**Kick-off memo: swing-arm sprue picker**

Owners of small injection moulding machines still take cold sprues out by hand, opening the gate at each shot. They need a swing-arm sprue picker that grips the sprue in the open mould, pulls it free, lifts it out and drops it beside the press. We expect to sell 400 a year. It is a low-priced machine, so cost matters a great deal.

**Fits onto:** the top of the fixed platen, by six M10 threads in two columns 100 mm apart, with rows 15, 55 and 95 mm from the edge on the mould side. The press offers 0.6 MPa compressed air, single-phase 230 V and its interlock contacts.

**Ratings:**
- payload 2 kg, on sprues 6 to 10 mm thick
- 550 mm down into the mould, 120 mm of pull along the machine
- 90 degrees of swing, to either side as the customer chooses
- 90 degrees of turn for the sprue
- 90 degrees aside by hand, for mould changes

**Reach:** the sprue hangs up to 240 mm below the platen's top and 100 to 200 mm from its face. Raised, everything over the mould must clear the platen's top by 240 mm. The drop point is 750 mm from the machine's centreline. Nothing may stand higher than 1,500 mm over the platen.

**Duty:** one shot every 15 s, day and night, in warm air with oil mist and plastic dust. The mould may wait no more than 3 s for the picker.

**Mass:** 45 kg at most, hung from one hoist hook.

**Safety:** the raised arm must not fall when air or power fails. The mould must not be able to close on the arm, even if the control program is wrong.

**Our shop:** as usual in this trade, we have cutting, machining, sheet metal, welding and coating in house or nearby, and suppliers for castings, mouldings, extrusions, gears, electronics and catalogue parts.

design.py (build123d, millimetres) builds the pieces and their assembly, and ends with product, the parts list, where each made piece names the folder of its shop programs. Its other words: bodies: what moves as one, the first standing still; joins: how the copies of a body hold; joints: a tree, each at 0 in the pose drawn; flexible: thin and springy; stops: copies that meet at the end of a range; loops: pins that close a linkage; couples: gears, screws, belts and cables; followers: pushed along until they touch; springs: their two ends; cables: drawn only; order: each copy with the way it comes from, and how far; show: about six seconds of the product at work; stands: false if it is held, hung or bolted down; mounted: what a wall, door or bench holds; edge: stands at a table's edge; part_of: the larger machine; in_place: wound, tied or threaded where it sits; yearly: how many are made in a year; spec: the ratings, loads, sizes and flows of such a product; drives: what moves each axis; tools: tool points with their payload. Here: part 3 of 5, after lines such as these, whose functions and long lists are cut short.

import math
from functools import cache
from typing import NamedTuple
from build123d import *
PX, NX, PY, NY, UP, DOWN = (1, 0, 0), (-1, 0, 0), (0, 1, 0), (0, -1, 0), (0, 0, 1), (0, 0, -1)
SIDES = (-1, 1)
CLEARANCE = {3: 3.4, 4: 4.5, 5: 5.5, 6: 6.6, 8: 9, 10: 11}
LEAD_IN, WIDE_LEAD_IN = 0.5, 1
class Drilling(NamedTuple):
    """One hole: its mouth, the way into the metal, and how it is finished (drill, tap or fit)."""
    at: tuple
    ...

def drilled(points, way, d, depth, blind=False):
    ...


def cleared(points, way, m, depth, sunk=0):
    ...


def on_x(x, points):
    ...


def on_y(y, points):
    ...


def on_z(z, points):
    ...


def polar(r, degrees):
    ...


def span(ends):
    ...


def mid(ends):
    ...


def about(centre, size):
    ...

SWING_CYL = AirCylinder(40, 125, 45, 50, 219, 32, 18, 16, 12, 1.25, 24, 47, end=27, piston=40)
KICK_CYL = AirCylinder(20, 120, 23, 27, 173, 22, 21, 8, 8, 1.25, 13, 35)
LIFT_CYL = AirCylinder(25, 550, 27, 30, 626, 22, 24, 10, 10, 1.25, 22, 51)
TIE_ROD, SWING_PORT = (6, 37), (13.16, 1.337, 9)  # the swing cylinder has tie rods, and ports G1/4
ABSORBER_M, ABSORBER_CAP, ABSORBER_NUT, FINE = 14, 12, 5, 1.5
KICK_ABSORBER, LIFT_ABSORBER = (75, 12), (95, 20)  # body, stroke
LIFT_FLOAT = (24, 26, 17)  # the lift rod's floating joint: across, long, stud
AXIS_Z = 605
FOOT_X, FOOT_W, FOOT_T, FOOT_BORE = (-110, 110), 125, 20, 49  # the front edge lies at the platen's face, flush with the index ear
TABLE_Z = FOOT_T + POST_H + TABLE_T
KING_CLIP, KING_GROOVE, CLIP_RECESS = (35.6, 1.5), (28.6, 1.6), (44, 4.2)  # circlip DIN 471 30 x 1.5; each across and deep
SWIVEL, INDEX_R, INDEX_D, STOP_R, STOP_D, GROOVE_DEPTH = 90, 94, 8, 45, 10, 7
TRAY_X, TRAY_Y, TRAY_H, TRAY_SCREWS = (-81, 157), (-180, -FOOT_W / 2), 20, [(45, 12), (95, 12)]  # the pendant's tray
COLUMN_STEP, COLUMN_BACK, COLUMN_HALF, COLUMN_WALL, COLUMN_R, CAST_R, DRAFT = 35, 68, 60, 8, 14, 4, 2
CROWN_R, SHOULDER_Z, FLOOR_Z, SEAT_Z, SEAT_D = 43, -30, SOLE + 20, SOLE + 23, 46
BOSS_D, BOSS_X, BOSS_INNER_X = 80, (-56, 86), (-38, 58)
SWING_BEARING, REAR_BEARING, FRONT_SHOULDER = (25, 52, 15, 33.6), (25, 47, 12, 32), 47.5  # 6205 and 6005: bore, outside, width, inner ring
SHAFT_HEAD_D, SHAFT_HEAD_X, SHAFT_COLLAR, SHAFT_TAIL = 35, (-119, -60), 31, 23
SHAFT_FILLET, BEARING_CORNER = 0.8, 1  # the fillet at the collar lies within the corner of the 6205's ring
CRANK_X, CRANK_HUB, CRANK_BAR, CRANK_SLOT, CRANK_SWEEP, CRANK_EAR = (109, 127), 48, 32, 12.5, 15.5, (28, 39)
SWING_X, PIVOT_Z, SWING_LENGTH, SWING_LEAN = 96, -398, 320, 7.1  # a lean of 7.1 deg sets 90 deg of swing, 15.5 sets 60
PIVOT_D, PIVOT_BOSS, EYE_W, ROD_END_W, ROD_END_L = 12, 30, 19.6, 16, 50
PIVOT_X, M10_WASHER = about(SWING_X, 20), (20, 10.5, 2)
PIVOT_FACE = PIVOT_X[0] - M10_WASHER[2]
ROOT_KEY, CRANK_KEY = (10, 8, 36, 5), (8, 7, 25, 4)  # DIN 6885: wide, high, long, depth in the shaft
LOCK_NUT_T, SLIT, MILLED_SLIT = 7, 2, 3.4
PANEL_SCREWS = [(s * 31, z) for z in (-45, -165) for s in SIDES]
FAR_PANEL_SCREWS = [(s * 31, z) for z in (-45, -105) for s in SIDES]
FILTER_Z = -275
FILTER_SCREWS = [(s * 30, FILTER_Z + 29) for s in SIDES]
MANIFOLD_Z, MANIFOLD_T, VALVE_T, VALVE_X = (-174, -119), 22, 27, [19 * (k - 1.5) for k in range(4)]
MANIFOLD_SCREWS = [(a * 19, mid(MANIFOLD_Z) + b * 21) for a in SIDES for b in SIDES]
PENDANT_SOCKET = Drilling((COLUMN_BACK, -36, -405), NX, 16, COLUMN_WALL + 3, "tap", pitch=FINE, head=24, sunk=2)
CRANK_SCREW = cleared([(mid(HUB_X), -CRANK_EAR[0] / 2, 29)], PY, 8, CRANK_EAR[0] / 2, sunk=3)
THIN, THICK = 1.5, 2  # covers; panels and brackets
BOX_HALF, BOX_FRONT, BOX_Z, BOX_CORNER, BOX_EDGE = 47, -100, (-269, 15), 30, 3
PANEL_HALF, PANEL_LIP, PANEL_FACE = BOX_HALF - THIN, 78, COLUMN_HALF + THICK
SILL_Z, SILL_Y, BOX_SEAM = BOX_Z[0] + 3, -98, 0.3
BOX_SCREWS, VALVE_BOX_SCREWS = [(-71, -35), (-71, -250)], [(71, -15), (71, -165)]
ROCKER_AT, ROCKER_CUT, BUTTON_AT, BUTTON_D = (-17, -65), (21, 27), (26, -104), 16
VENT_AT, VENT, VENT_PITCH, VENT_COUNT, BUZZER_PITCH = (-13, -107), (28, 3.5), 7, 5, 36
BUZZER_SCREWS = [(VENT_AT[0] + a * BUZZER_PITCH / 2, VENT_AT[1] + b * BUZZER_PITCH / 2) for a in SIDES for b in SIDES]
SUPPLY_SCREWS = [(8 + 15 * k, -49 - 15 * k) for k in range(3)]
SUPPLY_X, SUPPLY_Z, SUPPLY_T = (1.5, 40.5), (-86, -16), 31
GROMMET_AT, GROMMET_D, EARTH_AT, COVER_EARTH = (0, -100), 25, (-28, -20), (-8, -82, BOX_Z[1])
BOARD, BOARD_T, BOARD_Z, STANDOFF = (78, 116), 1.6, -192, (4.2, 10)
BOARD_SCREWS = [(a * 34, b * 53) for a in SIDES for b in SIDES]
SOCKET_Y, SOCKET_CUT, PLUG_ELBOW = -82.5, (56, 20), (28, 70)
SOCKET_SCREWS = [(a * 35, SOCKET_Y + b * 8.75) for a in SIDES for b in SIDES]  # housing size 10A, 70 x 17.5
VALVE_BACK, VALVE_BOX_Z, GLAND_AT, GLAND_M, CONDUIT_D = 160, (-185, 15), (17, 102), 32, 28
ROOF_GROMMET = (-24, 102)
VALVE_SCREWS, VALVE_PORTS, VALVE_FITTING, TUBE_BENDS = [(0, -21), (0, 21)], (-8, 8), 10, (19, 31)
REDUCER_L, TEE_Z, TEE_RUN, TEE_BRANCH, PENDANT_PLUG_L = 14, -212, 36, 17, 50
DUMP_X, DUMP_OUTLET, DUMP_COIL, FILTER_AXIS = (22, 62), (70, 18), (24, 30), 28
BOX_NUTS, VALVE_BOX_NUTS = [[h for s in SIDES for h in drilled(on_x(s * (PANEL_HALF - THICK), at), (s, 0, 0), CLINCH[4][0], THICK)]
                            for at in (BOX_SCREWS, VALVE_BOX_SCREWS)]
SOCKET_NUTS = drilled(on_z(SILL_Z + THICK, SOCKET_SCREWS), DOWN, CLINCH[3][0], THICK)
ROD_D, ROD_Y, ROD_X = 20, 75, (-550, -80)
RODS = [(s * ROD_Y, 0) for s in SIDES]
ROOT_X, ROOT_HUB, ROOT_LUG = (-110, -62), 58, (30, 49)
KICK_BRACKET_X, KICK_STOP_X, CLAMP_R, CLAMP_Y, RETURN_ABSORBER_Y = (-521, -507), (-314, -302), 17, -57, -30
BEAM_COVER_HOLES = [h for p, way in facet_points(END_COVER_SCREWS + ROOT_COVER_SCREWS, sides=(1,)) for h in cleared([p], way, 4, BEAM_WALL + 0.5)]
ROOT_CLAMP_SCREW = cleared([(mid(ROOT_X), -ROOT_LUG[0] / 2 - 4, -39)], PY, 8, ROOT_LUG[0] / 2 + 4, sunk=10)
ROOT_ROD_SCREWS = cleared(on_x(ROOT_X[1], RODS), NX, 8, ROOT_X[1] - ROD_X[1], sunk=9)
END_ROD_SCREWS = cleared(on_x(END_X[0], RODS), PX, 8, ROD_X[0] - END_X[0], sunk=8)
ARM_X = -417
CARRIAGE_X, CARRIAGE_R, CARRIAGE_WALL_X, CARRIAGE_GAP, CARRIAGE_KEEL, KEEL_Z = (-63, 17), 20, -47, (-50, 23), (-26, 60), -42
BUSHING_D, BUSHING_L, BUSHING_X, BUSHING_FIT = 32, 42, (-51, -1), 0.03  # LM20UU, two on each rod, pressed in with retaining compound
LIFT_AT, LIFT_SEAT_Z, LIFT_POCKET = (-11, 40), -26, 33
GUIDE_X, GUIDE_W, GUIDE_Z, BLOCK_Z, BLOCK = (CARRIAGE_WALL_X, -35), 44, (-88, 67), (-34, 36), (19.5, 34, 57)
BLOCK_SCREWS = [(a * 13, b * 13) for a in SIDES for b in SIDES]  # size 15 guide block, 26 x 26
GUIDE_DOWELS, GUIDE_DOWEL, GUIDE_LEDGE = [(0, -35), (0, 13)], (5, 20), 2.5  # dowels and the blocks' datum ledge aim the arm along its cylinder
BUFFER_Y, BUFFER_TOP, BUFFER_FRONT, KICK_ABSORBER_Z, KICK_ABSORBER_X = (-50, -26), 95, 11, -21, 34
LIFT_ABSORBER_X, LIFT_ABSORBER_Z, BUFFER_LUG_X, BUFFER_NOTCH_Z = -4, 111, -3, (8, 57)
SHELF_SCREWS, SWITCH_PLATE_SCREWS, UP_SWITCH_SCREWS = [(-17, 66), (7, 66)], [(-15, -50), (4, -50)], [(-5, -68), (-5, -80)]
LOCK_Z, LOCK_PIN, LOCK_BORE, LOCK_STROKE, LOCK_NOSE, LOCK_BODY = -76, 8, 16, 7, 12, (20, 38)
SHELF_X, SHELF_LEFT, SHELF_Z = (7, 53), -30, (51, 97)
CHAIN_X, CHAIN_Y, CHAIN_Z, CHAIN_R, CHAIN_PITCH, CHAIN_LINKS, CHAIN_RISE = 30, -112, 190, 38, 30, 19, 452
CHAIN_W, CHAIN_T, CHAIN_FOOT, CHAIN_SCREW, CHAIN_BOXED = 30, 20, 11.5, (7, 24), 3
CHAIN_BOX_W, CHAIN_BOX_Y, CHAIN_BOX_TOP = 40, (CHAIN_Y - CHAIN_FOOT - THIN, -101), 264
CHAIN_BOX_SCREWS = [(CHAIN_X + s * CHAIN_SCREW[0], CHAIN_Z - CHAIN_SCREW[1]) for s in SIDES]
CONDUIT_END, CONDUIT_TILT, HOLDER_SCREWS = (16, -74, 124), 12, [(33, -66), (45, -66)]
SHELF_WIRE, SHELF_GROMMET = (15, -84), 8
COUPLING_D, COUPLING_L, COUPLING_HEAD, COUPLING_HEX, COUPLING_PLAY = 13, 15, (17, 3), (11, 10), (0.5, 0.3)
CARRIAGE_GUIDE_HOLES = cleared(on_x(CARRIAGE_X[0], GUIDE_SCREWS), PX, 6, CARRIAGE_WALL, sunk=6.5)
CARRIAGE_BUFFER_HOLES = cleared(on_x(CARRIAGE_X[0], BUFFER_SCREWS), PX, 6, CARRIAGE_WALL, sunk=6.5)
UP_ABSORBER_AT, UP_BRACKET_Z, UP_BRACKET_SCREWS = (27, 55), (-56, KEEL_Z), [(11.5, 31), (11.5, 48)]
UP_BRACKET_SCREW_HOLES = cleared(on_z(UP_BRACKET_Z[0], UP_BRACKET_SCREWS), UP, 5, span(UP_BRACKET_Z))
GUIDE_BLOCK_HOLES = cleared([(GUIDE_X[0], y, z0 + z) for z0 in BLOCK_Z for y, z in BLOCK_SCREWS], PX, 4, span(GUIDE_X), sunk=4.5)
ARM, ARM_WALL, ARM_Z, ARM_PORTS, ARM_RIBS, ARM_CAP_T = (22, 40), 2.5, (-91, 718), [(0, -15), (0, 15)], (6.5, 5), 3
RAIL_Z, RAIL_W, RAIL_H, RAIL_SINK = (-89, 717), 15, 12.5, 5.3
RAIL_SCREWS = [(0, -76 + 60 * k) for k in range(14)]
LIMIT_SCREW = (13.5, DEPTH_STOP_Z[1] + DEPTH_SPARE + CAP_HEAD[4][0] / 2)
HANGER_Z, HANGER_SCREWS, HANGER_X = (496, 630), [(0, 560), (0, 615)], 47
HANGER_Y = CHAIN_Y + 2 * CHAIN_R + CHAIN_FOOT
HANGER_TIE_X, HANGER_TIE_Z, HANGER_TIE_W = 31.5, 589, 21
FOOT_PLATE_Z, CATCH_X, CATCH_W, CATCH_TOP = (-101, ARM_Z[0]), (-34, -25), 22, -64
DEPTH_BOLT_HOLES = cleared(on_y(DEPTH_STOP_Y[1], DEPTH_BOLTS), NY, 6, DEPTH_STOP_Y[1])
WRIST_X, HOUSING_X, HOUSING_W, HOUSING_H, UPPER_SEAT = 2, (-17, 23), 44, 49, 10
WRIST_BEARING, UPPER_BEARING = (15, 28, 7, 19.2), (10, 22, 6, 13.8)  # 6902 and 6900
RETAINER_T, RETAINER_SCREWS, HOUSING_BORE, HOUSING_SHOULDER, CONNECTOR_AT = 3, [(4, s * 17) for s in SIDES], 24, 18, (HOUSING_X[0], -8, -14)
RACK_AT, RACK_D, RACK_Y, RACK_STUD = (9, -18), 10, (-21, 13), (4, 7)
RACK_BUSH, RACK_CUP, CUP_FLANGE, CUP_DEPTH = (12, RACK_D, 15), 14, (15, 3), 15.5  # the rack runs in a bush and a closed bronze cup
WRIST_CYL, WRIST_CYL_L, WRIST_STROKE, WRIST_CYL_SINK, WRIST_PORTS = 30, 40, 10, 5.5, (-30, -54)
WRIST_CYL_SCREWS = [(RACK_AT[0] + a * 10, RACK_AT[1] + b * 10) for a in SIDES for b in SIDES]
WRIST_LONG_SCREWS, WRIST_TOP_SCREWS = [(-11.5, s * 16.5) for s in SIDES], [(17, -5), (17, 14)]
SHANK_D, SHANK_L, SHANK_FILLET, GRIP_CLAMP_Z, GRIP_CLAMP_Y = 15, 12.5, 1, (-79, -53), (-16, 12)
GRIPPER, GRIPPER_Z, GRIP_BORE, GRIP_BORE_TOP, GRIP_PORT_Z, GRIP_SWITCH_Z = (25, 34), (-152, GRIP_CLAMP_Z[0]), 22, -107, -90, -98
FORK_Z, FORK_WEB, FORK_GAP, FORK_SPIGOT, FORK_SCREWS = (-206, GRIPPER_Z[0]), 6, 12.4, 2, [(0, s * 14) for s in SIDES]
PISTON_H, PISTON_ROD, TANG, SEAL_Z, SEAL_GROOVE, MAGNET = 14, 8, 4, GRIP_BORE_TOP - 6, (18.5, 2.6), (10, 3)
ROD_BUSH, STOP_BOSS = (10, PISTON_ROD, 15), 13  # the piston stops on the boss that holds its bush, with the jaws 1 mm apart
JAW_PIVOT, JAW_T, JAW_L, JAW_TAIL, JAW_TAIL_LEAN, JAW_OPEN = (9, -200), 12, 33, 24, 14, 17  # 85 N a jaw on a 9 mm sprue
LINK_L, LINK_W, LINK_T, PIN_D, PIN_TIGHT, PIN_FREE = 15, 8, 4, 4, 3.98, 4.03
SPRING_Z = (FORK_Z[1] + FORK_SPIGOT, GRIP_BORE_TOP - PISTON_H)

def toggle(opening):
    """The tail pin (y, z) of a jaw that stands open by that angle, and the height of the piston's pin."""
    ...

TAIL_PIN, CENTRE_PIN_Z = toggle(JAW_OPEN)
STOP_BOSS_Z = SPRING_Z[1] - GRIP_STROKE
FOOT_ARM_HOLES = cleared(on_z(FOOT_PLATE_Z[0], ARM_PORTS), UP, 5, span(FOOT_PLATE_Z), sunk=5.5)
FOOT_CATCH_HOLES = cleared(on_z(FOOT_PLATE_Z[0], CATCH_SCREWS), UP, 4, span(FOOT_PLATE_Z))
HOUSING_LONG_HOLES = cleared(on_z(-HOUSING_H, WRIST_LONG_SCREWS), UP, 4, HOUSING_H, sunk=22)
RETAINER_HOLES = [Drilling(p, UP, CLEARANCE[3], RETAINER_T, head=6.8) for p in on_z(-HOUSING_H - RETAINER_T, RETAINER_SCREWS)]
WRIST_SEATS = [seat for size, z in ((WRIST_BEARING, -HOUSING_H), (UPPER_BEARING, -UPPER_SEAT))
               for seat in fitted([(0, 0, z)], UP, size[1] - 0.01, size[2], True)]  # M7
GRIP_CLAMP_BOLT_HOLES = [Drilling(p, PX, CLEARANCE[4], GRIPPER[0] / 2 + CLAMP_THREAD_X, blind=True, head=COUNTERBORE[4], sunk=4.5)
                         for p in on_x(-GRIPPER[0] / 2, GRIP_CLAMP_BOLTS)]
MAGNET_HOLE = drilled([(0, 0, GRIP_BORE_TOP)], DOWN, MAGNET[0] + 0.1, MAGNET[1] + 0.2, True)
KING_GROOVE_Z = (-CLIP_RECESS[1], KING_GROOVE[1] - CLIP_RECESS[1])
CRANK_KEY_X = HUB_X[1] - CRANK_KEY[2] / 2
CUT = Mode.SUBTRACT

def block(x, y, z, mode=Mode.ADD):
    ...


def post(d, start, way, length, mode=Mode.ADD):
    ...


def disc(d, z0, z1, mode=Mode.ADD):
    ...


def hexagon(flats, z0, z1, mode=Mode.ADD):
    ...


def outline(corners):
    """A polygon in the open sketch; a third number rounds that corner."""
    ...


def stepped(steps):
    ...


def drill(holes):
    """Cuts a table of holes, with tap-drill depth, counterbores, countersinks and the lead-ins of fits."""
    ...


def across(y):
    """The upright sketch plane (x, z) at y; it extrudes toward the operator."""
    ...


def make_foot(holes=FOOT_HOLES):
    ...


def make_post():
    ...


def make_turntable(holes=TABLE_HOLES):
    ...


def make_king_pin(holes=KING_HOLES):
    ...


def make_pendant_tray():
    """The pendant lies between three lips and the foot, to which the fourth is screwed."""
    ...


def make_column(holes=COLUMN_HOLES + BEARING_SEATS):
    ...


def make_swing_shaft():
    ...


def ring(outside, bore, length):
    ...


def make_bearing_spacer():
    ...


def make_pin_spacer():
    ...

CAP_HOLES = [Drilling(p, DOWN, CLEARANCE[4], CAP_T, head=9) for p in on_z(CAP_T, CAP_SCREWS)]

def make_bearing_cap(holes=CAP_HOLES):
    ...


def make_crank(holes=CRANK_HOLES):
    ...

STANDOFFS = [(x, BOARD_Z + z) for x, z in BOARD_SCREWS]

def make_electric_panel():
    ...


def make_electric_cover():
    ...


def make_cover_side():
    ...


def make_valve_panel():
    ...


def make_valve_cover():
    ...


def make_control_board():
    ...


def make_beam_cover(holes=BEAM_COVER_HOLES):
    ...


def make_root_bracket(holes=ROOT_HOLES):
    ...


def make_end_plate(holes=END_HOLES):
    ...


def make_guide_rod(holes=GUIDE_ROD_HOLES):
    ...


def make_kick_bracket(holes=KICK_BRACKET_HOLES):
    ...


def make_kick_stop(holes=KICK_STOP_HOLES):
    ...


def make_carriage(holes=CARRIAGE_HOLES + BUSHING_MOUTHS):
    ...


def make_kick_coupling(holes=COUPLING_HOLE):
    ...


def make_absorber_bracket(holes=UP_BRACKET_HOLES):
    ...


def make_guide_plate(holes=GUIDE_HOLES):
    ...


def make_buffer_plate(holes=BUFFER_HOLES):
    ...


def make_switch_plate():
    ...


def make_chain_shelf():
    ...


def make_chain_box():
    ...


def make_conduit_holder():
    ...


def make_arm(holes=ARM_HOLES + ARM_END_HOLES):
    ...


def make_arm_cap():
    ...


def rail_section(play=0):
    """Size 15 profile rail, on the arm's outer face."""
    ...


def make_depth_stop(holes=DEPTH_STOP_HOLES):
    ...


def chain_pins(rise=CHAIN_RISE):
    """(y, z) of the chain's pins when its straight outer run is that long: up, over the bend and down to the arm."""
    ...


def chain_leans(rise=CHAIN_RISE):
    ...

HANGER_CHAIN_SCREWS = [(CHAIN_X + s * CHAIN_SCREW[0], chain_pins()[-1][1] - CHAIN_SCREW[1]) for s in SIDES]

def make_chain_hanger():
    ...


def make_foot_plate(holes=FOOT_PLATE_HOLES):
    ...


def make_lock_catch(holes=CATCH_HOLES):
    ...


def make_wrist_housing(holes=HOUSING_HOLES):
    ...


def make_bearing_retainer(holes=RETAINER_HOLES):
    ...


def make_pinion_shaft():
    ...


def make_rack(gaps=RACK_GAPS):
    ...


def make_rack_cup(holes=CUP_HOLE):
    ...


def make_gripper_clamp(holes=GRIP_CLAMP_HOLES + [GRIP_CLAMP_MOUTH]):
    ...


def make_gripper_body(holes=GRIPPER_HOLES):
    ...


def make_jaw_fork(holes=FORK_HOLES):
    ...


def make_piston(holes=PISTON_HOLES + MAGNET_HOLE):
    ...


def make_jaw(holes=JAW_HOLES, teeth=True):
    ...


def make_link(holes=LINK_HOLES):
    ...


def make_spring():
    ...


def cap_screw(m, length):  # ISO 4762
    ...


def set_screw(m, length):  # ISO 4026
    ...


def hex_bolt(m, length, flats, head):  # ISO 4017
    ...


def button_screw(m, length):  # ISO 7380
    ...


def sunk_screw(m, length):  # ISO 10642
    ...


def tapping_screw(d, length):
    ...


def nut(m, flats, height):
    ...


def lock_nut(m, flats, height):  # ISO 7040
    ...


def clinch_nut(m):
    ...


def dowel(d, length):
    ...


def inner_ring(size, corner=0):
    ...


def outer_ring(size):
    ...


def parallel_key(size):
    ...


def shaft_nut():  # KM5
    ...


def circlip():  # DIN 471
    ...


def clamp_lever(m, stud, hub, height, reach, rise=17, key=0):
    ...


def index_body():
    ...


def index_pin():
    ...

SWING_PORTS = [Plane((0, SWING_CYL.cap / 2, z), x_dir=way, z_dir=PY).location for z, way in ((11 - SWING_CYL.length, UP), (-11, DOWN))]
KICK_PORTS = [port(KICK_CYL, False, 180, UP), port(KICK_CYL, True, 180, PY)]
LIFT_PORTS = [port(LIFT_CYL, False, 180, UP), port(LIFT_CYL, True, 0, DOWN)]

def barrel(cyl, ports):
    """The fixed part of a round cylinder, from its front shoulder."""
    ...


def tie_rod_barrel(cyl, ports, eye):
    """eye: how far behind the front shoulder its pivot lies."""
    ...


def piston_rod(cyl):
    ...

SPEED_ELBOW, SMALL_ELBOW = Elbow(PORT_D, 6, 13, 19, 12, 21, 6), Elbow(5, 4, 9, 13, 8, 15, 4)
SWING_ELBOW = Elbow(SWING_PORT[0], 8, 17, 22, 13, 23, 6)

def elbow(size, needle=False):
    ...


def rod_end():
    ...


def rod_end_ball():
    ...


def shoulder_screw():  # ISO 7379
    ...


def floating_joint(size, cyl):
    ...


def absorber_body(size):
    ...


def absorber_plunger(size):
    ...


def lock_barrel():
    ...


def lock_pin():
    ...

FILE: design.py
def wrist_barrel():
    (x, z), front = RACK_AT, -HOUSING_W / 2
    back = front - WRIST_CYL_L
    with BuildPart() as part:
        with BuildSketch(across(front)), Locations(RACK_AT):
            RectangleRounded(WRIST_CYL, WRIST_CYL, 3)
            with Locations((-WRIST_CYL / 2, 0), (0, -WRIST_CYL / 2)):
                Rectangle(5, 5, mode=CUT)
        extrude(amount=WRIST_CYL_L)
        post(8.1, (x, back, z), PY, WRIST_CYL_L, CUT)
        post(16, (x, back + 12, z), PY, 6 + WRIST_STROKE, CUT)
        drill([Drilling(p, PY, CLEARANCE[3], WRIST_CYL_L, head=6.2, sunk=WRIST_CYL_SINK) for p in on_y(back, WRIST_CYL_SCREWS)])
        drill(drilled([(x + WRIST_CYL / 2, y, z) for y in WRIST_PORTS], NX, 5, 5))
    return part.part


def wrist_rod():
    (x, z), back = RACK_AT, -HOUSING_W / 2 - WRIST_CYL_L
    with BuildPart() as part:
        post(19, (x, back - 11, z), NY, 12)  # the knob sets the stroke
        chamfer(part.edges().filter_by(GeomType.CIRCLE), 1.5)
        post(8, (x, RACK_Y[0], z), NY, RACK_Y[0] - back + 11)
        post(15.9, (x, back + 12, z), PY, 6)
        post(RACK_STUD[0], (x, RACK_Y[0], z), NY, RACK_STUD[1] + 2, CUT)
    return part.part


def rail():
    with BuildPart() as part:
        with BuildSketch(Plane.XY.offset(RAIL_Z[0])):
            rail_section()
        extrude(amount=span(RAIL_Z))
        drill(cleared(on_x(-ARM[0] / 2 - RAIL_H, RAIL_SCREWS), PX, 4, RAIL_H, sunk=RAIL_SINK))
    return part.part


def guide_block():
    x = GUIDE_X[1]
    with BuildPart() as part:
        block((x, x + BLOCK[0]), about(0, BLOCK[1]), about(0, 40))
        block((x + 0.5, x + BLOCK[0]), about(0, BLOCK[1] - 1), about(0, BLOCK[2]))
        with BuildSketch():
            rail_section(0.04)
        extrude(amount=BLOCK[2], both=True, mode=CUT)
        drill(drilled(on_x(x, BLOCK_SCREWS), PX, 4, 6))
    return part.part


def chain_half(sockets, z):
    """The outer cheeks with their sockets, or the inner ones with their pins, at the joint at z."""
    wide = CHAIN_W / 2
    for s in SIDES:
        x = s * (wide - 2.3) if sockets else s * (wide - 5)
        block((x, x + s * 2.3), about(0, CHAIN_T), (z, z + (CHAIN_PITCH / 2 if sockets else -CHAIN_PITCH / 2)))
        post(CHAIN_T, (x, 0, z), (s, 0, 0), 2.3)
        post(5.2 if sockets else 5, (x, 0, z), (s, 0, 0), 5, CUT if sockets else Mode.ADD)


def chain_frame(z):
    block(about(0, CHAIN_W), about(0, CHAIN_T), about(z, 9))
    block(about(0, CHAIN_W - 10), about(0, CHAIN_T - 5), about(z, 9), CUT)


def chain_link():
    with BuildPart() as part:
        chain_frame(CHAIN_PITCH / 2)
        block(about(0, CHAIN_W - 10.6), (-CHAIN_T / 2, 2.5 - CHAIN_T / 2), (1.5, CHAIN_PITCH - 1.5))  # the lid on the outside of the bend
        chain_half(True, 0)
        chain_half(False, CHAIN_PITCH)
    return part.part


def chain_end(way):
    """The end bracket, with its foot before (-1) or after (1) its joint."""
    with BuildPart() as part:
        chain_frame(way * CHAIN_PITCH / 2)
        chain_half(way > 0, 0)
        block(about(0, CHAIN_W), (-CHAIN_FOOT, 6 - CHAIN_FOOT), (way * 12, way * CHAIN_PITCH))
        drill(drilled([(s * CHAIN_SCREW[0], -CHAIN_FOOT, way * CHAIN_SCREW[1]) for s in SIDES], PY, 4, 6))
    return part.part


def tie(cyl, thick=1.2, wide=4.8):
    """A band round a barrel and the 6 mm tube that lies on it, toward +x."""
    r, tube = cyl.tube / 2, 3.2
    angle = math.degrees(math.acos((r - tube) / (r + tube)))
    with BuildPart() as part:
        with BuildSketch():
            for band, mode in ((thick, Mode.ADD), (0, CUT)):
                (x0, y0), (x1, y1) = polar(r + band, angle), polar(tube + band, angle)
                with BuildLine():
                    ThreePointArc((x0, y0), (-r - band, 0), (x0, -y0))
                    ThreePointArc((r + tube + x1, y1), (r + 2 * tube + band, 0), (r + tube + x1, -y1))
                    for s in SIDES:
                        Line((x0, s * y0), (r + tube + x1, s * y1))
                make_face(mode=mode)
        extrude(amount=wide / 2, both=True)
    return part.part


def swing_switch():
    with BuildPart() as part:
        d, corner = TIE_ROD[0], TIE_ROD[1] / 2
        block((5, corner + d), (corner - d / 2, 31), about(0, 22))
        disc(SWING_CYL.tube, -11, 11, CUT)
        post(d, (corner, corner, -11), UP, 22, CUT)  # its clip grips a tie rod
        block(about(corner, d), (0, corner), about(0, 22), CUT)
    return part.part


def wrist_connector():
    with BuildPart() as part:
        block((-6, 0), about(0, 24), about(0, 14))
        post(CLEARANCE[3], (0, 0, 0), NX, 6, CUT)
    return part.part


def grip_switch():
    with BuildPart() as part:
        block((-6, 0), about(0, 8), (-26, 7))
        with BuildSketch(Plane.YZ):  # it is set along its slot to the sprue's size
            SlotCenterToCenter(6, CLEARANCE[3], rotation=90)
        extrude(amount=-6, mode=CUT)
    return part.part


def up_switch():
    with BuildPart() as part:
        block(about(UP_SWITCH_SCREWS[0][0], 18), (BUFFER_Y[0], BUFFER_Y[0] + 18), (ARM_Z[0] + 2, ARM_Z[0] + 30))
        drill(drilled(on_y(BUFFER_Y[0], UP_SWITCH_SCREWS), PY, 3, 8))
    return part.part


def rocker_switch():
    w, h = ROCKER_CUT
    with BuildPart() as part:
        block(about(0, w - 0.1), about(0, h - 0.1), (-18, 0))
        block(about(0, w + 2), about(0, h + 2), (0, 2))
        block(about(0, 8), about(0, h + 1), (-THIN - 3, -THIN))
        with BuildSketch(Plane.YZ):
            Polygon((-11, 2), (11, 2), (11, 6), (0, 3.5), (-11, 3), align=None)
        extrude(amount=8, both=True)
    return part.part


def stop_button():
    with BuildPart() as part:
        disc(15, 3, 9)
        fillet(part.edges().sort_by(Axis.Z)[-1], 2.5)
        disc(18, 0, 3)
        disc(BUTTON_D, -12, 0)
        disc(14, -22, -12)
    return part.part


def buzzer():
    with BuildPart() as part:
        with BuildSketch(across(BOX_FRONT + THIN)), Locations(VENT_AT):
            RectangleRounded(42, 42, 3)
        extrude(amount=-6)
        post(34, (VENT_AT[0], BOX_FRONT + THIN, VENT_AT[1]), PY, 14)
        post(31, (VENT_AT[0], BOX_FRONT + THIN, VENT_AT[1]), PY, 3, CUT)
        drill(drilled(on_y(BOX_FRONT + THIN, BUZZER_SCREWS), PY, 3, 6))
    return part.part


def power_supply():
    with BuildPart() as part:
        block(SUPPLY_X, (BOX_FRONT + THIN, BOX_FRONT + THIN + SUPPLY_T), SUPPLY_Z)
        drill(drilled(on_y(BOX_FRONT + THIN, SUPPLY_SCREWS), PY, 3, 6))
    return part.part


def press_socket():
    with BuildPart() as part:
        with BuildSketch(), Locations((0, SOCKET_Y)):
            RectangleRounded(80, 28, 3)
        extrude(amount=-4)
        block(about(0, 60), about(SOCKET_Y, 23), (-16, 0))
        block(about(0, SOCKET_CUT[0] - 1), about(SOCKET_Y, SOCKET_CUT[1] - 1), (0, 8))
        drill(cleared(on_z(0, SOCKET_SCREWS), DOWN, 3, 4))
    return part.part


def press_plug():
    with BuildPart() as part:
        with BuildSketch(across(SOCKET_Y + 14)):
            outline([(-32, -8), (-32, -34, 6), (-14, -56, 6), (14, -56, 6), (32, -34, 6), (32, -8)])
        extrude(amount=28)
        post(22, (0, SOCKET_Y, -56), DOWN, PLUG_ELBOW[1] - 56)  # the elbow gland leads the cable clear of the swivel lever
        with Locations((0, SOCKET_Y, -PLUG_ELBOW[1])):
            Sphere(11.5)
        post(20, (0, SOCKET_Y, -PLUG_ELBOW[1]), PX, PLUG_ELBOW[0])
        for s in SIDES:  # locking levers
            block((s * 29, s * 35), about(SOCKET_Y, 20), (-52, -9))
        block(about(0, 60), about(SOCKET_Y, 23), (-16, 0), CUT)
    return part.part


def pendant():
    with BuildPart() as part:
        with BuildSketch():
            outline([(-115, -42, 20), (20, -42, 30), (40, -52, 30), (115, -52, 20), (115, 52, 20), (40, 52, 30), (20, 42, 30), (-115, 42, 20)])
        extrude(amount=32)
        fillet(part.edges().group_by(Axis.Z)[-1], 5)
        block((25, 70), about(0, 66), (31, 32), CUT)
        with Locations((-45, 0, 32)), GridLocations(19, 17, 6, 4):
            Box(15, 13, 2)
        post(16, (92, -28, 32), UP, 10)
        post(30, (92, -28, 42), UP, 9)
    return part.part


def pendant_socket():  # M12 A-coded
    with BuildPart() as part:
        disc(PENDANT_SOCKET.d, -10, 0)
        hexagon(19, 0, 3)
        disc(12, 3, 14)
    return part.part


def pendant_plug():
    with BuildPart() as part:
        stepped([(15, 5, 18), (13, 18, 40), (9, 40, PENDANT_PLUG_L)])
        disc(12, 5, 14, CUT)
    return part.part


def lead_tie(leads, tail, d=3):
    """A small tie drawn tight round leads that lie side by side, with its head and cut tail."""
    with BuildPart() as part:
        with BuildSketch():
            RectangleRounded(d + 2.2, leads * d + 2.2, d / 2 + 1)
        extrude(amount=1.25, both=True)
        block((d / 2, d / 2 + 4.5), about(0, 4.5), about(0, 4.5))
        block((d / 2 + 4.5, d / 2 + 4.5 + tail), about(0, 1), about(0, 2.5))
        with GridLocations(0, d - 0.2, 1, leads):
            Cylinder(d / 2, 6, mode=CUT)
    return part.part


def hanger_tie():
    """Round the four lines that leave the chain, and through the hanger."""
    with BuildPart() as part:
        with BuildSketch(), Locations((0, -1.4)):
            RectangleRounded(HANGER_TIE_W + 1, 8.8, 1.2)
            RectangleRounded(HANGER_TIE_W - 1, 6.8, 0.2, mode=CUT)
        extrude(amount=1.25, both=True)
        block(about(0, 4.5), (THICK, THICK + 4.5), about(0, 4.5))
    return part.part


def grommet(d=GROMMET_D):
    with BuildPart() as part:
        disc(d + 4, -1.5, 0)
        disc(d, 0, THICK)
        disc(d + 4, THICK, THICK + 1.5)
        disc(d - 4, -1.5, THICK + 1.5, CUT)
    return part.part


def gland():
    with BuildPart() as part:
        disc(GLAND_M, -11, 0)
        hexagon(38, 0, 7)
        disc(36, 7, 26)
        disc(26, -11, 10, CUT)
        disc(CONDUIT_D + 0.6, 10, 26, CUT)
    return part.part


def manifold():
    top, y = PANEL_FACE + MANIFOLD_T, PANEL_FACE + MANIFOLD_T / 2
    with BuildPart() as part:
        block(about(0, 80), (PANEL_FACE, top), MANIFOLD_Z)
        for x, d, length in ((-26, 12, 9), (0, 12, 9), (26, 14, 14)):  # two silencers and the inlet
            post(d, (x, y, MANIFOLD_Z[0]), DOWN, length)
        post(10, (26, y, MANIFOLD_Z[1]), UP, 6)  # the supply's far end feeds the lock
        drill(cleared(on_y(top, MANIFOLD_SCREWS), NY, 4, MANIFOLD_T, sunk=8))
        drill(drilled([(x0 + x, top, mid(MANIFOLD_Z) + z) for x0 in VALVE_X for x, z in VALVE_SCREWS], NY, 3, 10))
    return part.part


def valve():
    with BuildPart() as part:
        block(about(0, 18), (0, VALVE_T), about(0, span(MANIFOLD_Z)))
        block(about(0, 17), (3, VALVE_T - 1), (span(MANIFOLD_Z) / 2, 70))  # pilots and coils
        for z in VALVE_PORTS:
            post(12, (0, VALVE_T, z), PY, VALVE_FITTING)
        drill(drilled([(0, VALVE_T + VALVE_FITTING, z) for z in VALVE_PORTS], NY, 6, 9))
        drill(cleared(on_y(VALVE_T, VALVE_SCREWS), NY, 3, VALVE_T))
    return part.part


def reducer():
    with BuildPart() as part:
        stepped([(6.04, -8, 0), (9, 0, REDUCER_L)])
        disc(2.5, -8, REDUCER_L, CUT)
        disc(4.2, 4, REDUCER_L, CUT)
    return part.part


def tee():
    with BuildPart() as part:
        disc(11, -TEE_RUN / 2, TEE_RUN / 2)
        post(9, (0, 0, 0), NX, TEE_BRANCH)
        disc(6.2, -TEE_RUN / 2, TEE_RUN / 2, CUT)
        post(4.2, (0, 0, 0), NX, TEE_BRANCH, CUT)
    return part.part


def port_plug():
    with BuildPart() as part:
        stepped([(6.04, -8, 0), (8, 0, 12)])
    return part.part


def filter_regulator():
    y = FILTER_AXIS
    with BuildPart() as part:
        post(34, (0, y, -20), DOWN, 65)
        fillet(part.edges().sort_by(Axis.Z)[0], 12)
        post(8, (0, y, -85), DOWN, 10)
        block(about(0, 40), (2, 48), about(0, 40))
        block(about(0, 74), (0, 2), (-20, 36))
        post(32, (0, y, 20), UP, 22)
        post(27, (0, y, 42), UP, 24)
        post(38, (0, 48, 0), PY, 18)
        post(SWING_PORT[0], (-42, y, 0), PX, 42 + DUMP_X[0] + SWING_PORT[2])  # G1/4 nipples at inlet and outlet
        drill(cleared([(x, 0, z - FILTER_Z) for x, z in FILTER_SCREWS], PY, 5, 2))
    return part.part


def dump_valve():
    y, (x, rise), (wide, long) = FILTER_AXIS, DUMP_OUTLET, DUMP_COIL
    with BuildPart() as part:
        block(DUMP_X, about(y, 40), about(0, 40))
        block(about(mid(DUMP_X), wide), (y + 20, y + 20 + long), about(0, wide))  # coil and pressure switch
        post(16, (mid(DUMP_X), y, -20), DOWN, 26)  # silencer
        post(16, (DUMP_X[1], y, 0), PX, x + 8 - DUMP_X[1])
        post(13, (x, y, 0), UP, rise)
        post(8.2, (x, y, rise), DOWN, 12, CUT)
        post(SWING_PORT[0], (DUMP_X[0], y, 0), PX, SWING_PORT[2] + 1, CUT)
    return part.part


def o_ring(bore, cord):
    with BuildPart() as part:
        Torus((bore + cord) / 2, cord / 2)
    return part.part


# ---------------------------------------------------------------- places
HEAD = Pos(0, 0, AXIS_Z)
TABLE = Pos(0, 0, TABLE_Z)
ON_ARM = HEAD * Pos(ARM_X, 0, 0)
WRIST = ON_ARM * Pos(WRIST_X, 0, FOOT_PLATE_Z[0])
TO_PX, TO_NX, TO_PY, TO_NY, TO_DOWN = Rot(0, 90, 0), Rot(0, -90, 0), Rot(-90, 0, 0), Rot(90, 0, 0), Rot(180, 0, 0)
SWING_EYE = SWING_LENGTH - ROD_END_L + 16 - SWING_CYL.reach
SWING_PIVOT = HEAD * Pos(SWING_X, 0, PIVOT_Z) * Rot(SWING_LEAN, 0, 0)
SWING_AT, CRANK_PIN = SWING_PIVOT * Pos(0, 0, SWING_EYE), SWING_PIVOT * Pos(0, 0, SWING_LENGTH)
SWING_SWITCH_Z = [-SWING_CYL.end - SWING_CYL.piston / 2 - k * SWING_CYL.stroke for k in (0, 1)]  # at the piston's middle: swung out, swung in
SWING_SWITCHES, LOOP_Z, LOOP_SPAN = [SWING_AT * Pos(0, 0, z) for z in SWING_SWITCH_Z], -92, 52  # their spare wire stands in two loops

KICK_AT = HEAD * Pos(KICK_BRACKET_X[0], 0, 0) * TO_PX
LIFT_PLACE = ON_ARM * Pos(*LIFT_AT, LIFT_SEAT_Z) * TO_DOWN
LOCK_AT = ON_ARM * Pos(GUIDE_X[0], 0, LOCK_Z) * TO_NX
LOCK_PORT = LOCK_AT * Pos(0, 0, LOCK_BODY[1])
FORWARD_ABSORBER = ON_ARM * Pos(KICK_ABSORBER_X, mid(BUFFER_Y), KICK_ABSORBER_Z) * TO_PX * Rot(0, 0, 90)
RETURN_ABSORBER = ON_ARM * Pos(CARRIAGE_X[0] - ABSORBER_CAP, RETURN_ABSORBER_Y, 0) * TO_PX
DOWN_ABSORBER = ON_ARM * Pos(LIFT_ABSORBER_X, mid(BUFFER_Y), LIFT_ABSORBER_Z)
UP_ABSORBER = ON_ARM * Pos(*UP_ABSORBER_AT, ARM_Z[0] + ABSORBER_CAP) * TO_DOWN * Rot(0, 0, 90)
INDEX_AT = TABLE * Pos(-INDEX_R, 0, 0)
BOARD_AT = HEAD * Pos(0, -COLUMN_HALF - STANDOFF[1], BOARD_Z) * TO_NY
EARTHS = [HEAD * Pos(EARTH_AT[0], -COLUMN_HALF, EARTH_AT[1]) * TO_NY, HEAD * Pos(COVER_EARTH) * TO_DOWN]
GLAND = HEAD * Pos(*GLAND_AT, VALVE_BOX_Z[1])
VALVES = [HEAD * Pos(x, PANEL_FACE + MANIFOLD_T, mid(MANIFOLD_Z)) for x in VALVE_X]  # grip, kick, lift, swing
CHAIN = [ON_ARM * Pos(CHAIN_X, y, z) * Rot(-lean, 0, 0) for (y, z), lean in zip(chain_pins(), chain_leans())]
WRIST_ELBOWS = [WRIST * Pos(RACK_AT[0] + WRIST_CYL / 2, y, RACK_AT[1]) * TO_PX * Rot(0, 0, 180) for y in WRIST_PORTS]
GRIP_ELBOW = WRIST * Pos(0, GRIPPER[1] / 2, GRIP_PORT_Z) * TO_PY * Rot(0, 0, -90)
JAW_SIDES = [WRIST, WRIST * Rot(0, 0, 180)]
LINK_LEAN = math.degrees(math.asin(TAIL_PIN[0] / LINK_L))
LINK_SWING = math.degrees(math.asin(toggle(0)[0][0] / LINK_L)) - LINK_LEAN
PENDANT_AT = Pos(mid(TRAY_X), -124, THICK) * Rot(0, 0, 180)
PENDANT_PORT = HEAD * Pos(PENDANT_SOCKET.at) * TO_PX * Pos(0, 0, -PENDANT_SOCKET.sunk)
FILTER_AT = HEAD * Pos(0, COLUMN_HALF, FILTER_Z)
GRIP_REDUCER, GRIP_PLUG = [VALVES[0] * Pos(0, VALVE_T + VALVE_FITTING, z) * TO_PY for z in VALVE_PORTS[::-1]]
TEES = [HEAD * Pos(VALVE_X[3], PANEL_FACE + MANIFOLD_T + VALVE_T + VALVE_FITTING + bend, TEE_Z) for bend in TUBE_BENDS]
LEAD_TIE = ON_ARM * Plane((-3, -58, 81), x_dir=(0.5, 0, -0.75), z_dir=(-0.75, 0.45, -0.5)).location
LOOP_TIE = SWING_AT * Plane((30, 21, LOOP_Z), x_dir=(0.6, 0.8, 0), z_dir=(0.8, -0.6, 0)).location
RACK_LINE = WRIST * Pos(RACK_AT[0], 0, RACK_AT[1]) * TO_PY
KICK_TIES, LIFT_TIES = (-117, -54), (-568, -406, -249)
LEVER_WASHER = (45, 17, 6)  # DIN 6340


def seats(place, holes, proud=0):
    """Where screw heads bear: in each hole's counterbore, or that far before its mouth."""
    return [place * Plane(Vector(h.at) + Vector(h.way) * (h.sunk - proud), z_dir=-Vector(h.way)).location for h in holes]


def heads(place, points, way):
    return seats(place, drilled(points, way, 0, 0))


def copies(places, piece):
    return [place * piece for place in places]


if __name__ == "__main__":
    caps = [HEAD * Pos(BOSS_X[0], 0, 0) * TO_NX, HEAD * Pos(BOSS_X[1], 0, 0) * TO_PX]
    front_bearing, rear_bearing = caps[0] * Pos(0, 0, -SWING_BEARING[2]), caps[1] * Pos(0, 0, -REAR_BEARING[2])
    wrist_bearing, upper_bearing = [WRIST * Pos(seat.at) for seat in WRIST_SEATS]
    beam_covers = [HEAD * Rot(180, 0, 0), HEAD]
    assembly = Compound(children=[
        Pos() * make_foot(),  # Foot-1
        Pos(0, 0, FOOT_T) * make_post(),  # Post-1
        TABLE * make_turntable(),  # Turntable-1
        Pos() * make_pendant_tray(),  # Pendant tray-1
        *copies(heads(Pos(), on_y(TRAY_Y[1] - THICK, TRAY_SCREWS), PY), button_screw(6, 10)),  # Tray screw
        PENDANT_AT * pendant(),  # Pendant-1
        HEAD * make_column(),  # Column-1
        HEAD * Pos(0, 0, CROWN_R - 0.5) * set_screw(12, 10),  # Crown plug-1
        PENDANT_PORT * pendant_socket(),  # Pendant socket-1
        PENDANT_PORT * pendant_plug(),  # Pendant plug-1
        TABLE * make_king_pin(),  # King pin-1
        TABLE * Pos(0, 0, mid(KING_GROOVE_Z) - KING_CLIP[1] / 2) * circlip(),  # King clip-1
        TABLE * Pos(STOP_R, 0, 1 - GROOVE_DEPTH) * dowel(STOP_D, 24),  # Stop dowel-1
        HEAD * Pos(0, 0, SEAT_Z) * ring(*LEVER_WASHER),  # Lever washer-1
        HEAD * Pos(0, 0, SEAT_Z + LEVER_WASHER[2]) * Rot(0, 0, -115) * clamp_lever(16, 30, 30, 42, 118, rise=0, key=8),  # Swivel lever-1
        INDEX_AT * index_body(),  # Index body-1
        INDEX_AT * index_pin(),  # Index pin-1
        front_bearing * outer_ring(SWING_BEARING),  # Swing outer ring-1
        front_bearing * inner_ring(SWING_BEARING, BEARING_CORNER),  # Swing inner ring-1
        rear_bearing * outer_ring(REAR_BEARING),  # Rear outer ring-1
        rear_bearing * inner_ring(REAR_BEARING),  # Rear inner ring-1
        *copies(caps, make_bearing_cap()),  # Bearing cap
        *copies([s for c in caps for s in seats(c, CAP_HOLES)], sunk_screw(4, 12)),  # Cap screw
        HEAD * TO_PX * make_swing_shaft(),  # Swing shaft-1
        HEAD * Pos(BOSS_X[0] + SWING_BEARING[2], 0, 0) * TO_PX * make_bearing_spacer(),  # Bearing spacer-1
        *copies([caps[1] * Pos(0, 0, k * LOCK_NUT_T) for k in range(2)], shaft_nut()),  # Shaft nut
        HEAD * Pos(mid(ROOT_X), SHAFT_HEAD_D / 2 - ROOT_KEY[3], 0) * TO_PY * parallel_key(ROOT_KEY),  # Root key-1
        HEAD * Pos(CRANK_KEY_X, SHAFT_TAIL / 2 - CRANK_KEY[3], 0) * TO_PY * parallel_key(CRANK_KEY),  # Crank key-1
        HEAD * make_crank(),  # Crank-1
        seats(HEAD, CRANK_SCREW)[0] * cap_screw(8, 25),  # Crank screw-1
        CRANK_PIN * Pos(-ROD_END_W / 2, 0, 0) * TO_NX * hex_bolt(12, 60, 18, 7.5),  # Crank bolt-1
        CRANK_PIN * TO_PX * rod_end_ball(),  # Rod end ball-1
        CRANK_PIN * Pos(ROD_END_W / 2, 0, 0) * TO_PX * make_pin_spacer(),  # Pin spacer-1
        CRANK_PIN * Pos(CRANK_X[1] - SWING_X, 0, 0) * TO_PX * ring(24, 13, 2.5),  # Crank washer-1
        CRANK_PIN * Pos(CRANK_X[1] - SWING_X + 2.5, 0, 0) * TO_PX * lock_nut(12, 18, 10.8),  # Crank nut-1
        CRANK_PIN * rod_end(),  # Rod end-1
        CRANK_PIN * Pos(0, 0, -ROD_END_L - 6) * Rot(0, 0, 90) * nut(12, 18, 6),  # Rod end nut-1
        SWING_AT * tie_rod_barrel(SWING_CYL, SWING_PORTS, SWING_EYE),  # Swing barrel-1
        SWING_AT * piston_rod(SWING_CYL),  # Swing rod-1
        HEAD * Pos(PIVOT_X[0], 0, PIVOT_Z) * TO_PX * shoulder_screw(),  # Pivot screw-1
        HEAD * Pos(PIVOT_FACE, 0, PIVOT_Z) * TO_PX * ring(*M10_WASHER),  # Pivot washer-1
        *copies(SWING_SWITCHES, swing_switch()),  # Swing switch
        LOOP_TIE * lead_tie(2, tail=1),  # Loop tie-1
        *copies([SWING_AT * p for p in SWING_PORTS], elbow(SWING_ELBOW, needle=True)),  # Swing controller
        *copies([at * p for at, ports in ((KICK_AT, KICK_PORTS), (LIFT_PLACE, LIFT_PORTS)) for p in ports],
                elbow(SPEED_ELBOW, needle=True)),  # Speed controller
        HEAD * make_electric_panel(),  # Electric panel-1
        HEAD * make_electric_cover(),  # Electric cover-1
        HEAD * make_cover_side(),  # Cover side-1
        HEAD * make_valve_panel(),  # Valve panel-1
        HEAD * make_valve_cover(),  # Valve cover-1
        *copies(heads(HEAD, on_y(-PANEL_FACE, PANEL_SCREWS), PY) + heads(HEAD, on_y(PANEL_FACE, FAR_PANEL_SCREWS + FILTER_SCREWS), NY),
                button_screw(5, 10)),  # Panel screw
        *copies([p for at in (BOX_SCREWS, VALVE_BOX_SCREWS) for s in SIDES for p in heads(HEAD, on_x(s * BOX_HALF, at), (-s, 0, 0))],
                button_screw(4, 6)),  # Box screw
        *copies(seats(HEAD, BOX_NUTS + VALVE_BOX_NUTS), clinch_nut(4)),  # Box nut
        *copies(seats(HEAD, SOCKET_NUTS), clinch_nut(3)),  # Socket nut
        *copies([HEAD * Pos(GROMMET_AT[0], y, GROMMET_AT[1]) * TO_PY for y in (-PANEL_FACE, COLUMN_HALF)], grommet()),  # Grommet
        HEAD * Pos(*ROOF_GROMMET, VALVE_BOX_Z[1] - THICK) * grommet(),  # Grommet
        *copies(heads(HEAD, on_y(-COLUMN_HALF, STANDOFFS), PY), ring(STANDOFF[0], 3, STANDOFF[1])),  # Standoff
        BOARD_AT * make_control_board(),  # Control board-1
        *copies(heads(BOARD_AT, on_z(BOARD_T, BOARD_SCREWS), DOWN), button_screw(3, 6)),  # Board screw
        *copies(EARTHS, dowel(4, 10)),  # Earth stud
        *copies([at * Pos(0, 0, t) for at, t in zip(EARTHS, (THICK, THIN))], nut(4, 7, 3.2)),  # Earth nut
        HEAD * power_supply(),  # Power supply-1
        *copies(heads(HEAD, on_y(BOX_FRONT, SUPPLY_SCREWS), PY), button_screw(3, 6)),  # Supply screw
        HEAD * buzzer(),  # Buzzer-1
        *copies(heads(HEAD, on_y(BOX_FRONT, BUZZER_SCREWS), PY), button_screw(3, 6)),  # Buzzer screw
        HEAD * Pos(ROCKER_AT[0], BOX_FRONT, ROCKER_AT[1]) * TO_NY * rocker_switch(),  # Mains switch-1
        HEAD * Pos(BUTTON_AT[0], BOX_FRONT, BUTTON_AT[1]) * TO_NY * stop_button(),  # Stop button-1
        HEAD * Pos(BUTTON_AT[0], BOX_FRONT + THIN, BUTTON_AT[1]) * TO_PY * nut(BUTTON_D, 19, 3),  # Button nut-1
        HEAD * Pos(0, 0, SILL_Z) * press_socket(),  # Press socket-1
        *copies(heads(HEAD, on_z(SILL_Z - 4, SOCKET_SCREWS), UP), button_screw(3, 8)),  # Socket screw
        HEAD * Pos(0, 0, SILL_Z) * press_plug(),  # Press plug-1
        HEAD * manifold(),  # Manifold-1
        *copies(heads(HEAD, on_y(PANEL_FACE + MANIFOLD_T - 8, MANIFOLD_SCREWS), NY), cap_screw(4, 25)),  # Manifold screw
        *copies(VALVES[:3], valve()),  # Valve
        VALVES[3] * valve(),  # Swing valve-1
        GRIP_PLUG * port_plug(),  # Port plug-1
        GRIP_REDUCER * reducer(),  # Reducer-1
        *copies(TEES, tee()),  # Tee
        *copies([p for v in VALVES for p in heads(v, on_y(VALVE_T, VALVE_SCREWS), NY)], cap_screw(3, 35)),  # Valve screw
        FILTER_AT * filter_regulator(),  # Filter regulator-1
        FILTER_AT * dump_valve(),  # Dump valve-1
        GLAND * gland(),  # Conduit gland-1
        GLAND * Pos(0, 0, -THICK - 6) * nut(GLAND_M, 38, 6),  # Gland nut-1
        HEAD * make_root_bracket(),  # Root bracket-1
        seats(HEAD, ROOT_CLAMP_SCREW)[0] * cap_screw(8, 25),  # Root screw-1
        *copies([HEAD * Pos(ROD_X[0], y, z) for y, z in RODS], make_guide_rod()),  # Guide rod
        *copies(seats(HEAD, ROOT_ROD_SCREWS + END_ROD_SCREWS), cap_screw(8, 20)),  # Rod screw
        HEAD * make_end_plate(),  # End plate-1
        *copies(beam_covers, make_beam_cover()),  # Beam cover
        *copies([s for c in beam_covers for s in seats(c, BEAM_COVER_HOLES)], button_screw(4, 10)),  # Beam screw
        HEAD * make_kick_bracket(),  # Kick bracket-1
        HEAD * make_kick_stop(),  # Kick stop-1
        *copies([HEAD * Pos(mid(x), CLAMP_Y, CLAMP_R) * Rot(0, 0, turn) for x, turn in ((KICK_BRACKET_X, -108), (KICK_STOP_X, 42))],
                clamp_lever(6, 30, 14, 36, 60)),  # Clamp lever
        KICK_AT * barrel(KICK_CYL, KICK_PORTS),  # Kick barrel-1
        KICK_AT * piston_rod(KICK_CYL),  # Kick rod-1
        *copies([KICK_AT * Pos(0, 0, span(KICK_BRACKET_X)), LIFT_PLACE * Pos(0, 0, LIFT_SEAT_Z - KEEL_Z)], nut(KICK_CYL.nose, 29, 7)),  # Nose nut
        *copies([KICK_AT * Pos(0, 0, z) * Rot(0, 0, 180) for z in KICK_TIES], tie(KICK_CYL)),  # Kick tie
        ON_ARM * Pos(CARRIAGE_X[0], 0, 0) * TO_NX * make_kick_coupling(),  # Kick coupling-1
        ON_ARM * Pos(CARRIAGE_X[0] - COUPLING_L, 0, 0) * TO_NX * nut(8, 13, 4),  # Kick rod nut-1
        *copies([FORWARD_ABSORBER, RETURN_ABSORBER], absorber_body(KICK_ABSORBER)),  # Kick absorber
        *copies([FORWARD_ABSORBER, RETURN_ABSORBER * Pos(0, 0, -KICK_ABSORBER[1])], absorber_plunger(KICK_ABSORBER)),  # Kick plunger
        *copies([DOWN_ABSORBER, UP_ABSORBER], absorber_body(LIFT_ABSORBER)),  # Lift absorber
        *copies([DOWN_ABSORBER, UP_ABSORBER * Pos(0, 0, -LIFT_ABSORBER[1])], absorber_plunger(LIFT_ABSORBER)),  # Lift plunger
        *copies([FORWARD_ABSORBER * Pos(0, 0, BUFFER_FRONT - KICK_ABSORBER_X), HEAD * Pos(KICK_BRACKET_X[1], RETURN_ABSORBER_Y, 0) * TO_PX,
                 DOWN_ABSORBER * Pos(0, 0, BUFFER_TOP - LIFT_ABSORBER_Z), UP_ABSORBER * Pos(0, 0, ARM_Z[0] + ABSORBER_CAP - UP_BRACKET_Z[0]),
                 FORWARD_ABSORBER * Pos(0, 0, BUFFER_LUG_X - KICK_ABSORBER_X - ABSORBER_NUT)],
                nut(ABSORBER_M, 19, ABSORBER_NUT)),  # Absorber nut
        ON_ARM * make_carriage(),  # Carriage-1
        *copies([ON_ARM * Pos(x - BUSHING_L / 2, y, z) * TO_PX for x in BUSHING_X for y, z in RODS],
                ring(BUSHING_D, ROD_D + 0.04, BUSHING_L)),  # Ball bushing
        *copies([ON_ARM * Pos(GUIDE_X[0] - GUIDE_DOWEL[1] / 2, y, z) * TO_PX for y, z in GUIDE_DOWELS], dowel(*GUIDE_DOWEL)),  # Guide dowel
        ON_ARM * make_absorber_bracket(),  # Absorber bracket-1
        *copies(seats(ON_ARM, UP_BRACKET_SCREW_HOLES), cap_screw(5, 20)),  # Bracket screw
        ON_ARM * make_guide_plate(),  # Guide plate-1
        *copies(seats(ON_ARM, CARRIAGE_GUIDE_HOLES), cap_screw(6, 20)),  # Guide screw
        *copies([ON_ARM * Pos(0, 0, z) for z in BLOCK_Z], guide_block()),  # Guide block
        *copies(seats(ON_ARM, GUIDE_BLOCK_HOLES), cap_screw(4, 12)),  # Block screw
        ON_ARM * make_buffer_plate(),  # Buffer plate-1
        *copies(seats(ON_ARM, CARRIAGE_BUFFER_HOLES), cap_screw(6, 20)),  # Buffer screw
        LIFT_PLACE * barrel(LIFT_CYL, LIFT_PORTS),  # Lift barrel-1
        LIFT_PLACE * piston_rod(LIFT_CYL),  # Lift rod-1
        *copies([LIFT_PLACE * Pos(0, 0, z) * Rot(0, 0, 180) for z in LIFT_TIES], tie(LIFT_CYL)),  # Lift tie
        ON_ARM * Pos(*LIFT_AT, ARM_Z[0]) * floating_joint(LIFT_FLOAT, LIFT_CYL),  # Lift coupling-1
        *copies([ON_ARM * Pos(*LIFT_AT, z) for z in (ARM_Z[0] + LIFT_FLOAT[1], FOOT_PLATE_Z[0] - 5)], nut(10, 16, 5)),  # Lift rod nut
        LOCK_AT * lock_barrel(),  # Lock barrel-1
        LOCK_AT * lock_pin(),  # Lock pin-1
        *copies([LOCK_PORT, *WRIST_ELBOWS, GRIP_ELBOW], elbow(SMALL_ELBOW)),  # Small elbow
        ON_ARM * make_switch_plate(),  # Switch plate-1
        ON_ARM * up_switch(),  # Up switch-1
        *copies(heads(ON_ARM, on_y(BUFFER_Y[0] - THICK, UP_SWITCH_SCREWS), PY), button_screw(3, 8)),  # Switch screw
        ON_ARM * make_chain_shelf(),  # Chain shelf-1
        ON_ARM * Pos(*SHELF_WIRE, SHELF_Z[1] - THICK) * grommet(SHELF_GROMMET),  # Shelf grommet-1
        LEAD_TIE * lead_tie(1, tail=4.5),  # Lead tie-1
        *copies(heads(ON_ARM, on_y(BUFFER_Y[0] - THICK, SWITCH_PLATE_SCREWS + SHELF_SCREWS), PY), cap_screw(4, 8)),  # Plate screw
        ON_ARM * make_chain_box(),  # Chain box-1
        ON_ARM * make_conduit_holder(),  # Conduit holder-1
        *copies(heads(ON_ARM, on_z(SHELF_Z[1] - THICK, HOLDER_SCREWS), UP), tapping_screw(4.2, 13)),  # Holder screw
        CHAIN[0] * chain_end(-1),  # Chain foot-1
        *copies(CHAIN[:-1], chain_link()),  # Chain link
        CHAIN[-1] * chain_end(1),  # Chain head-1
        *copies(heads(ON_ARM, on_y(CHAIN_BOX_Y[0], CHAIN_BOX_SCREWS), PY) + heads(ON_ARM, on_y(HANGER_Y + THICK, HANGER_CHAIN_SCREWS), NY),
                button_screw(4, 6)),  # Chain screw
        ON_ARM * make_arm(),  # Arm-1
        ON_ARM * Pos(0, 0, ARM_Z[1]) * make_arm_cap(),  # Arm cap-1
        *copies(heads(ON_ARM, on_z(ARM_Z[1] + ARM_CAP_T, ARM_PORTS), DOWN), button_screw(5, 12)),  # Top screw
        ON_ARM * rail(),  # Rail-1
        *copies(heads(ON_ARM, on_x(RAIL_SINK - ARM[0] / 2 - RAIL_H, RAIL_SCREWS), PX), cap_screw(4, 12)),  # Rail screw
        heads(ON_ARM, on_x(-ARM[0] / 2, [LIMIT_SCREW]), PX)[0] * cap_screw(4, 5),  # Limit screw-1
        ON_ARM * make_depth_stop(),  # Depth stop-1
        *copies(seats(ON_ARM, DEPTH_BOLT_HOLES), cap_screw(6, 30)),  # Depth screw
        ON_ARM * make_chain_hanger(),  # Chain hanger-1
        *copies(heads(ON_ARM, on_x(ARM[0] / 2 + THICK, HANGER_SCREWS), NX), button_screw(4, 8)),  # Hanger screw
        ON_ARM * Pos(HANGER_TIE_X, HANGER_Y, HANGER_TIE_Z) * hanger_tie(),  # Hanger tie-1
        ON_ARM * make_foot_plate(),  # Foot plate-1
        *copies(seats(ON_ARM, FOOT_ARM_HOLES), cap_screw(5, 16)),  # Arm screw
        ON_ARM * make_lock_catch(),  # Lock catch-1
        *copies(seats(ON_ARM, FOOT_CATCH_HOLES), cap_screw(4, 16)),  # Catch screw
        WRIST * make_wrist_housing(),  # Wrist housing-1
        *copies(seats(WRIST, HOUSING_LONG_HOLES), cap_screw(4, 35)),  # Long wrist screw
        *copies(heads(WRIST, on_z(span(FOOT_PLATE_Z), WRIST_TOP_SCREWS), DOWN), cap_screw(4, 16)),  # Short wrist screw
        wrist_bearing * outer_ring(WRIST_BEARING),  # Wrist outer ring-1
        wrist_bearing * inner_ring(WRIST_BEARING),  # Wrist inner ring-1
        upper_bearing * outer_ring(UPPER_BEARING),  # Upper outer ring-1
        upper_bearing * inner_ring(UPPER_BEARING),  # Upper inner ring-1
        WRIST * make_pinion_shaft(),  # Pinion shaft-1
        WRIST * make_bearing_retainer(),  # Bearing retainer-1
        *copies(seats(WRIST, RETAINER_HOLES), sunk_screw(3, 10)),  # Retainer screw
        WRIST * Pos(0, 0, GRIP_CLAMP_Z[1]) * ring(19, SHANK_D + 0.1, -HOUSING_H - GRIP_CLAMP_Z[1]),  # Thrust washer-1
        WRIST * Pos(CONNECTOR_AT) * wrist_connector(),  # Wrist connector-1
        RACK_LINE * make_rack(),  # Rack-1
        RACK_LINE * Pos(0, 0, -HOUSING_W / 2) * ring(*RACK_BUSH),  # Rack bush-1
        RACK_LINE * Pos(0, 0, HOUSING_W / 2) * make_rack_cup(),  # Rack cup-1
        WRIST * wrist_barrel(),  # Wrist barrel-1
        WRIST * wrist_rod(),  # Wrist rod-1
        *copies(heads(WRIST, on_y(WRIST_CYL_SINK - HOUSING_W / 2 - WRIST_CYL_L, WRIST_CYL_SCREWS), PY), cap_screw(3, 40)),  # Barrel screw
        WRIST * make_gripper_clamp(),  # Gripper clamp-1
        *copies(seats(WRIST, GRIP_CLAMP_BOLT_HOLES), cap_screw(4, 20)),  # Clamp screw
        WRIST * make_gripper_body(),  # Gripper body-1
        WRIST * Pos(-GRIPPER[0] / 2, 0, GRIP_SWITCH_Z) * grip_switch(),  # Grip switch-1
        *copies([WRIST * Pos(x - 6, y, z) * TO_NX for x, y, z in ((-GRIPPER[0] / 2, 0, GRIP_SWITCH_Z), CONNECTOR_AT)], button_screw(3, 10)),  # Grip switch screw
        WRIST * make_piston(),  # Piston-1
        WRIST * Pos(0, 0, SEAL_Z) * o_ring(18, 2),  # Piston seal-1
        WRIST * Pos(0, 0, GRIP_BORE_TOP - MAGNET_HOLE[0].depth) * dowel(*MAGNET),  # Magnet-1
        WRIST * Pos(0, 0, SPRING_Z[0]) * make_spring(),  # Spring-1
        WRIST * make_jaw_fork(),  # Jaw fork-1
        WRIST * Pos(0, 0, STOP_BOSS_Z - LEAD_IN - ROD_BUSH[2]) * ring(*ROD_BUSH),  # Rod bush-1
        *copies(heads(WRIST, on_z(FORK_Z[1] - FORK_WEB, FORK_SCREWS), UP), cap_screw(3, 12)),  # Fork screw
        *copies([side * Pos(0, *JAW_PIVOT) * Rot(JAW_OPEN, 0, 0) for side in JAW_SIDES], make_jaw()),  # Jaw
        *copies([side * Pos(TANG / 2 + 0.1, 0, CENTRE_PIN_Z) * Rot(LINK_LEAN, 0, 0) for side in JAW_SIDES], make_link()),  # Link
        *copies([side * Pos(-12, *JAW_PIVOT) * TO_PX for side in JAW_SIDES], dowel(PIN_D, 24)),  # Jaw pin
        *copies([side * Pos(-JAW_T / 2, *TAIL_PIN) * TO_PX for side in JAW_SIDES] + [WRIST * Pos(-JAW_T / 2, 0, CENTRE_PIN_Z) * TO_PX],
                dowel(PIN_D, JAW_T)),  # Link pin
    ])


# ---------------------------------------------------------------- product
WHITE, BLACK, SILVER, STEEL = "#eef1ee paint", "blackened steel", "aluminium", "zinc steel"

ALU, PROFILE, SHEET, PLATE, C45 = "aluminium 6061-T6", "aluminium 6063-T6", "steel DC01", "mild steel S235", "steel C45"
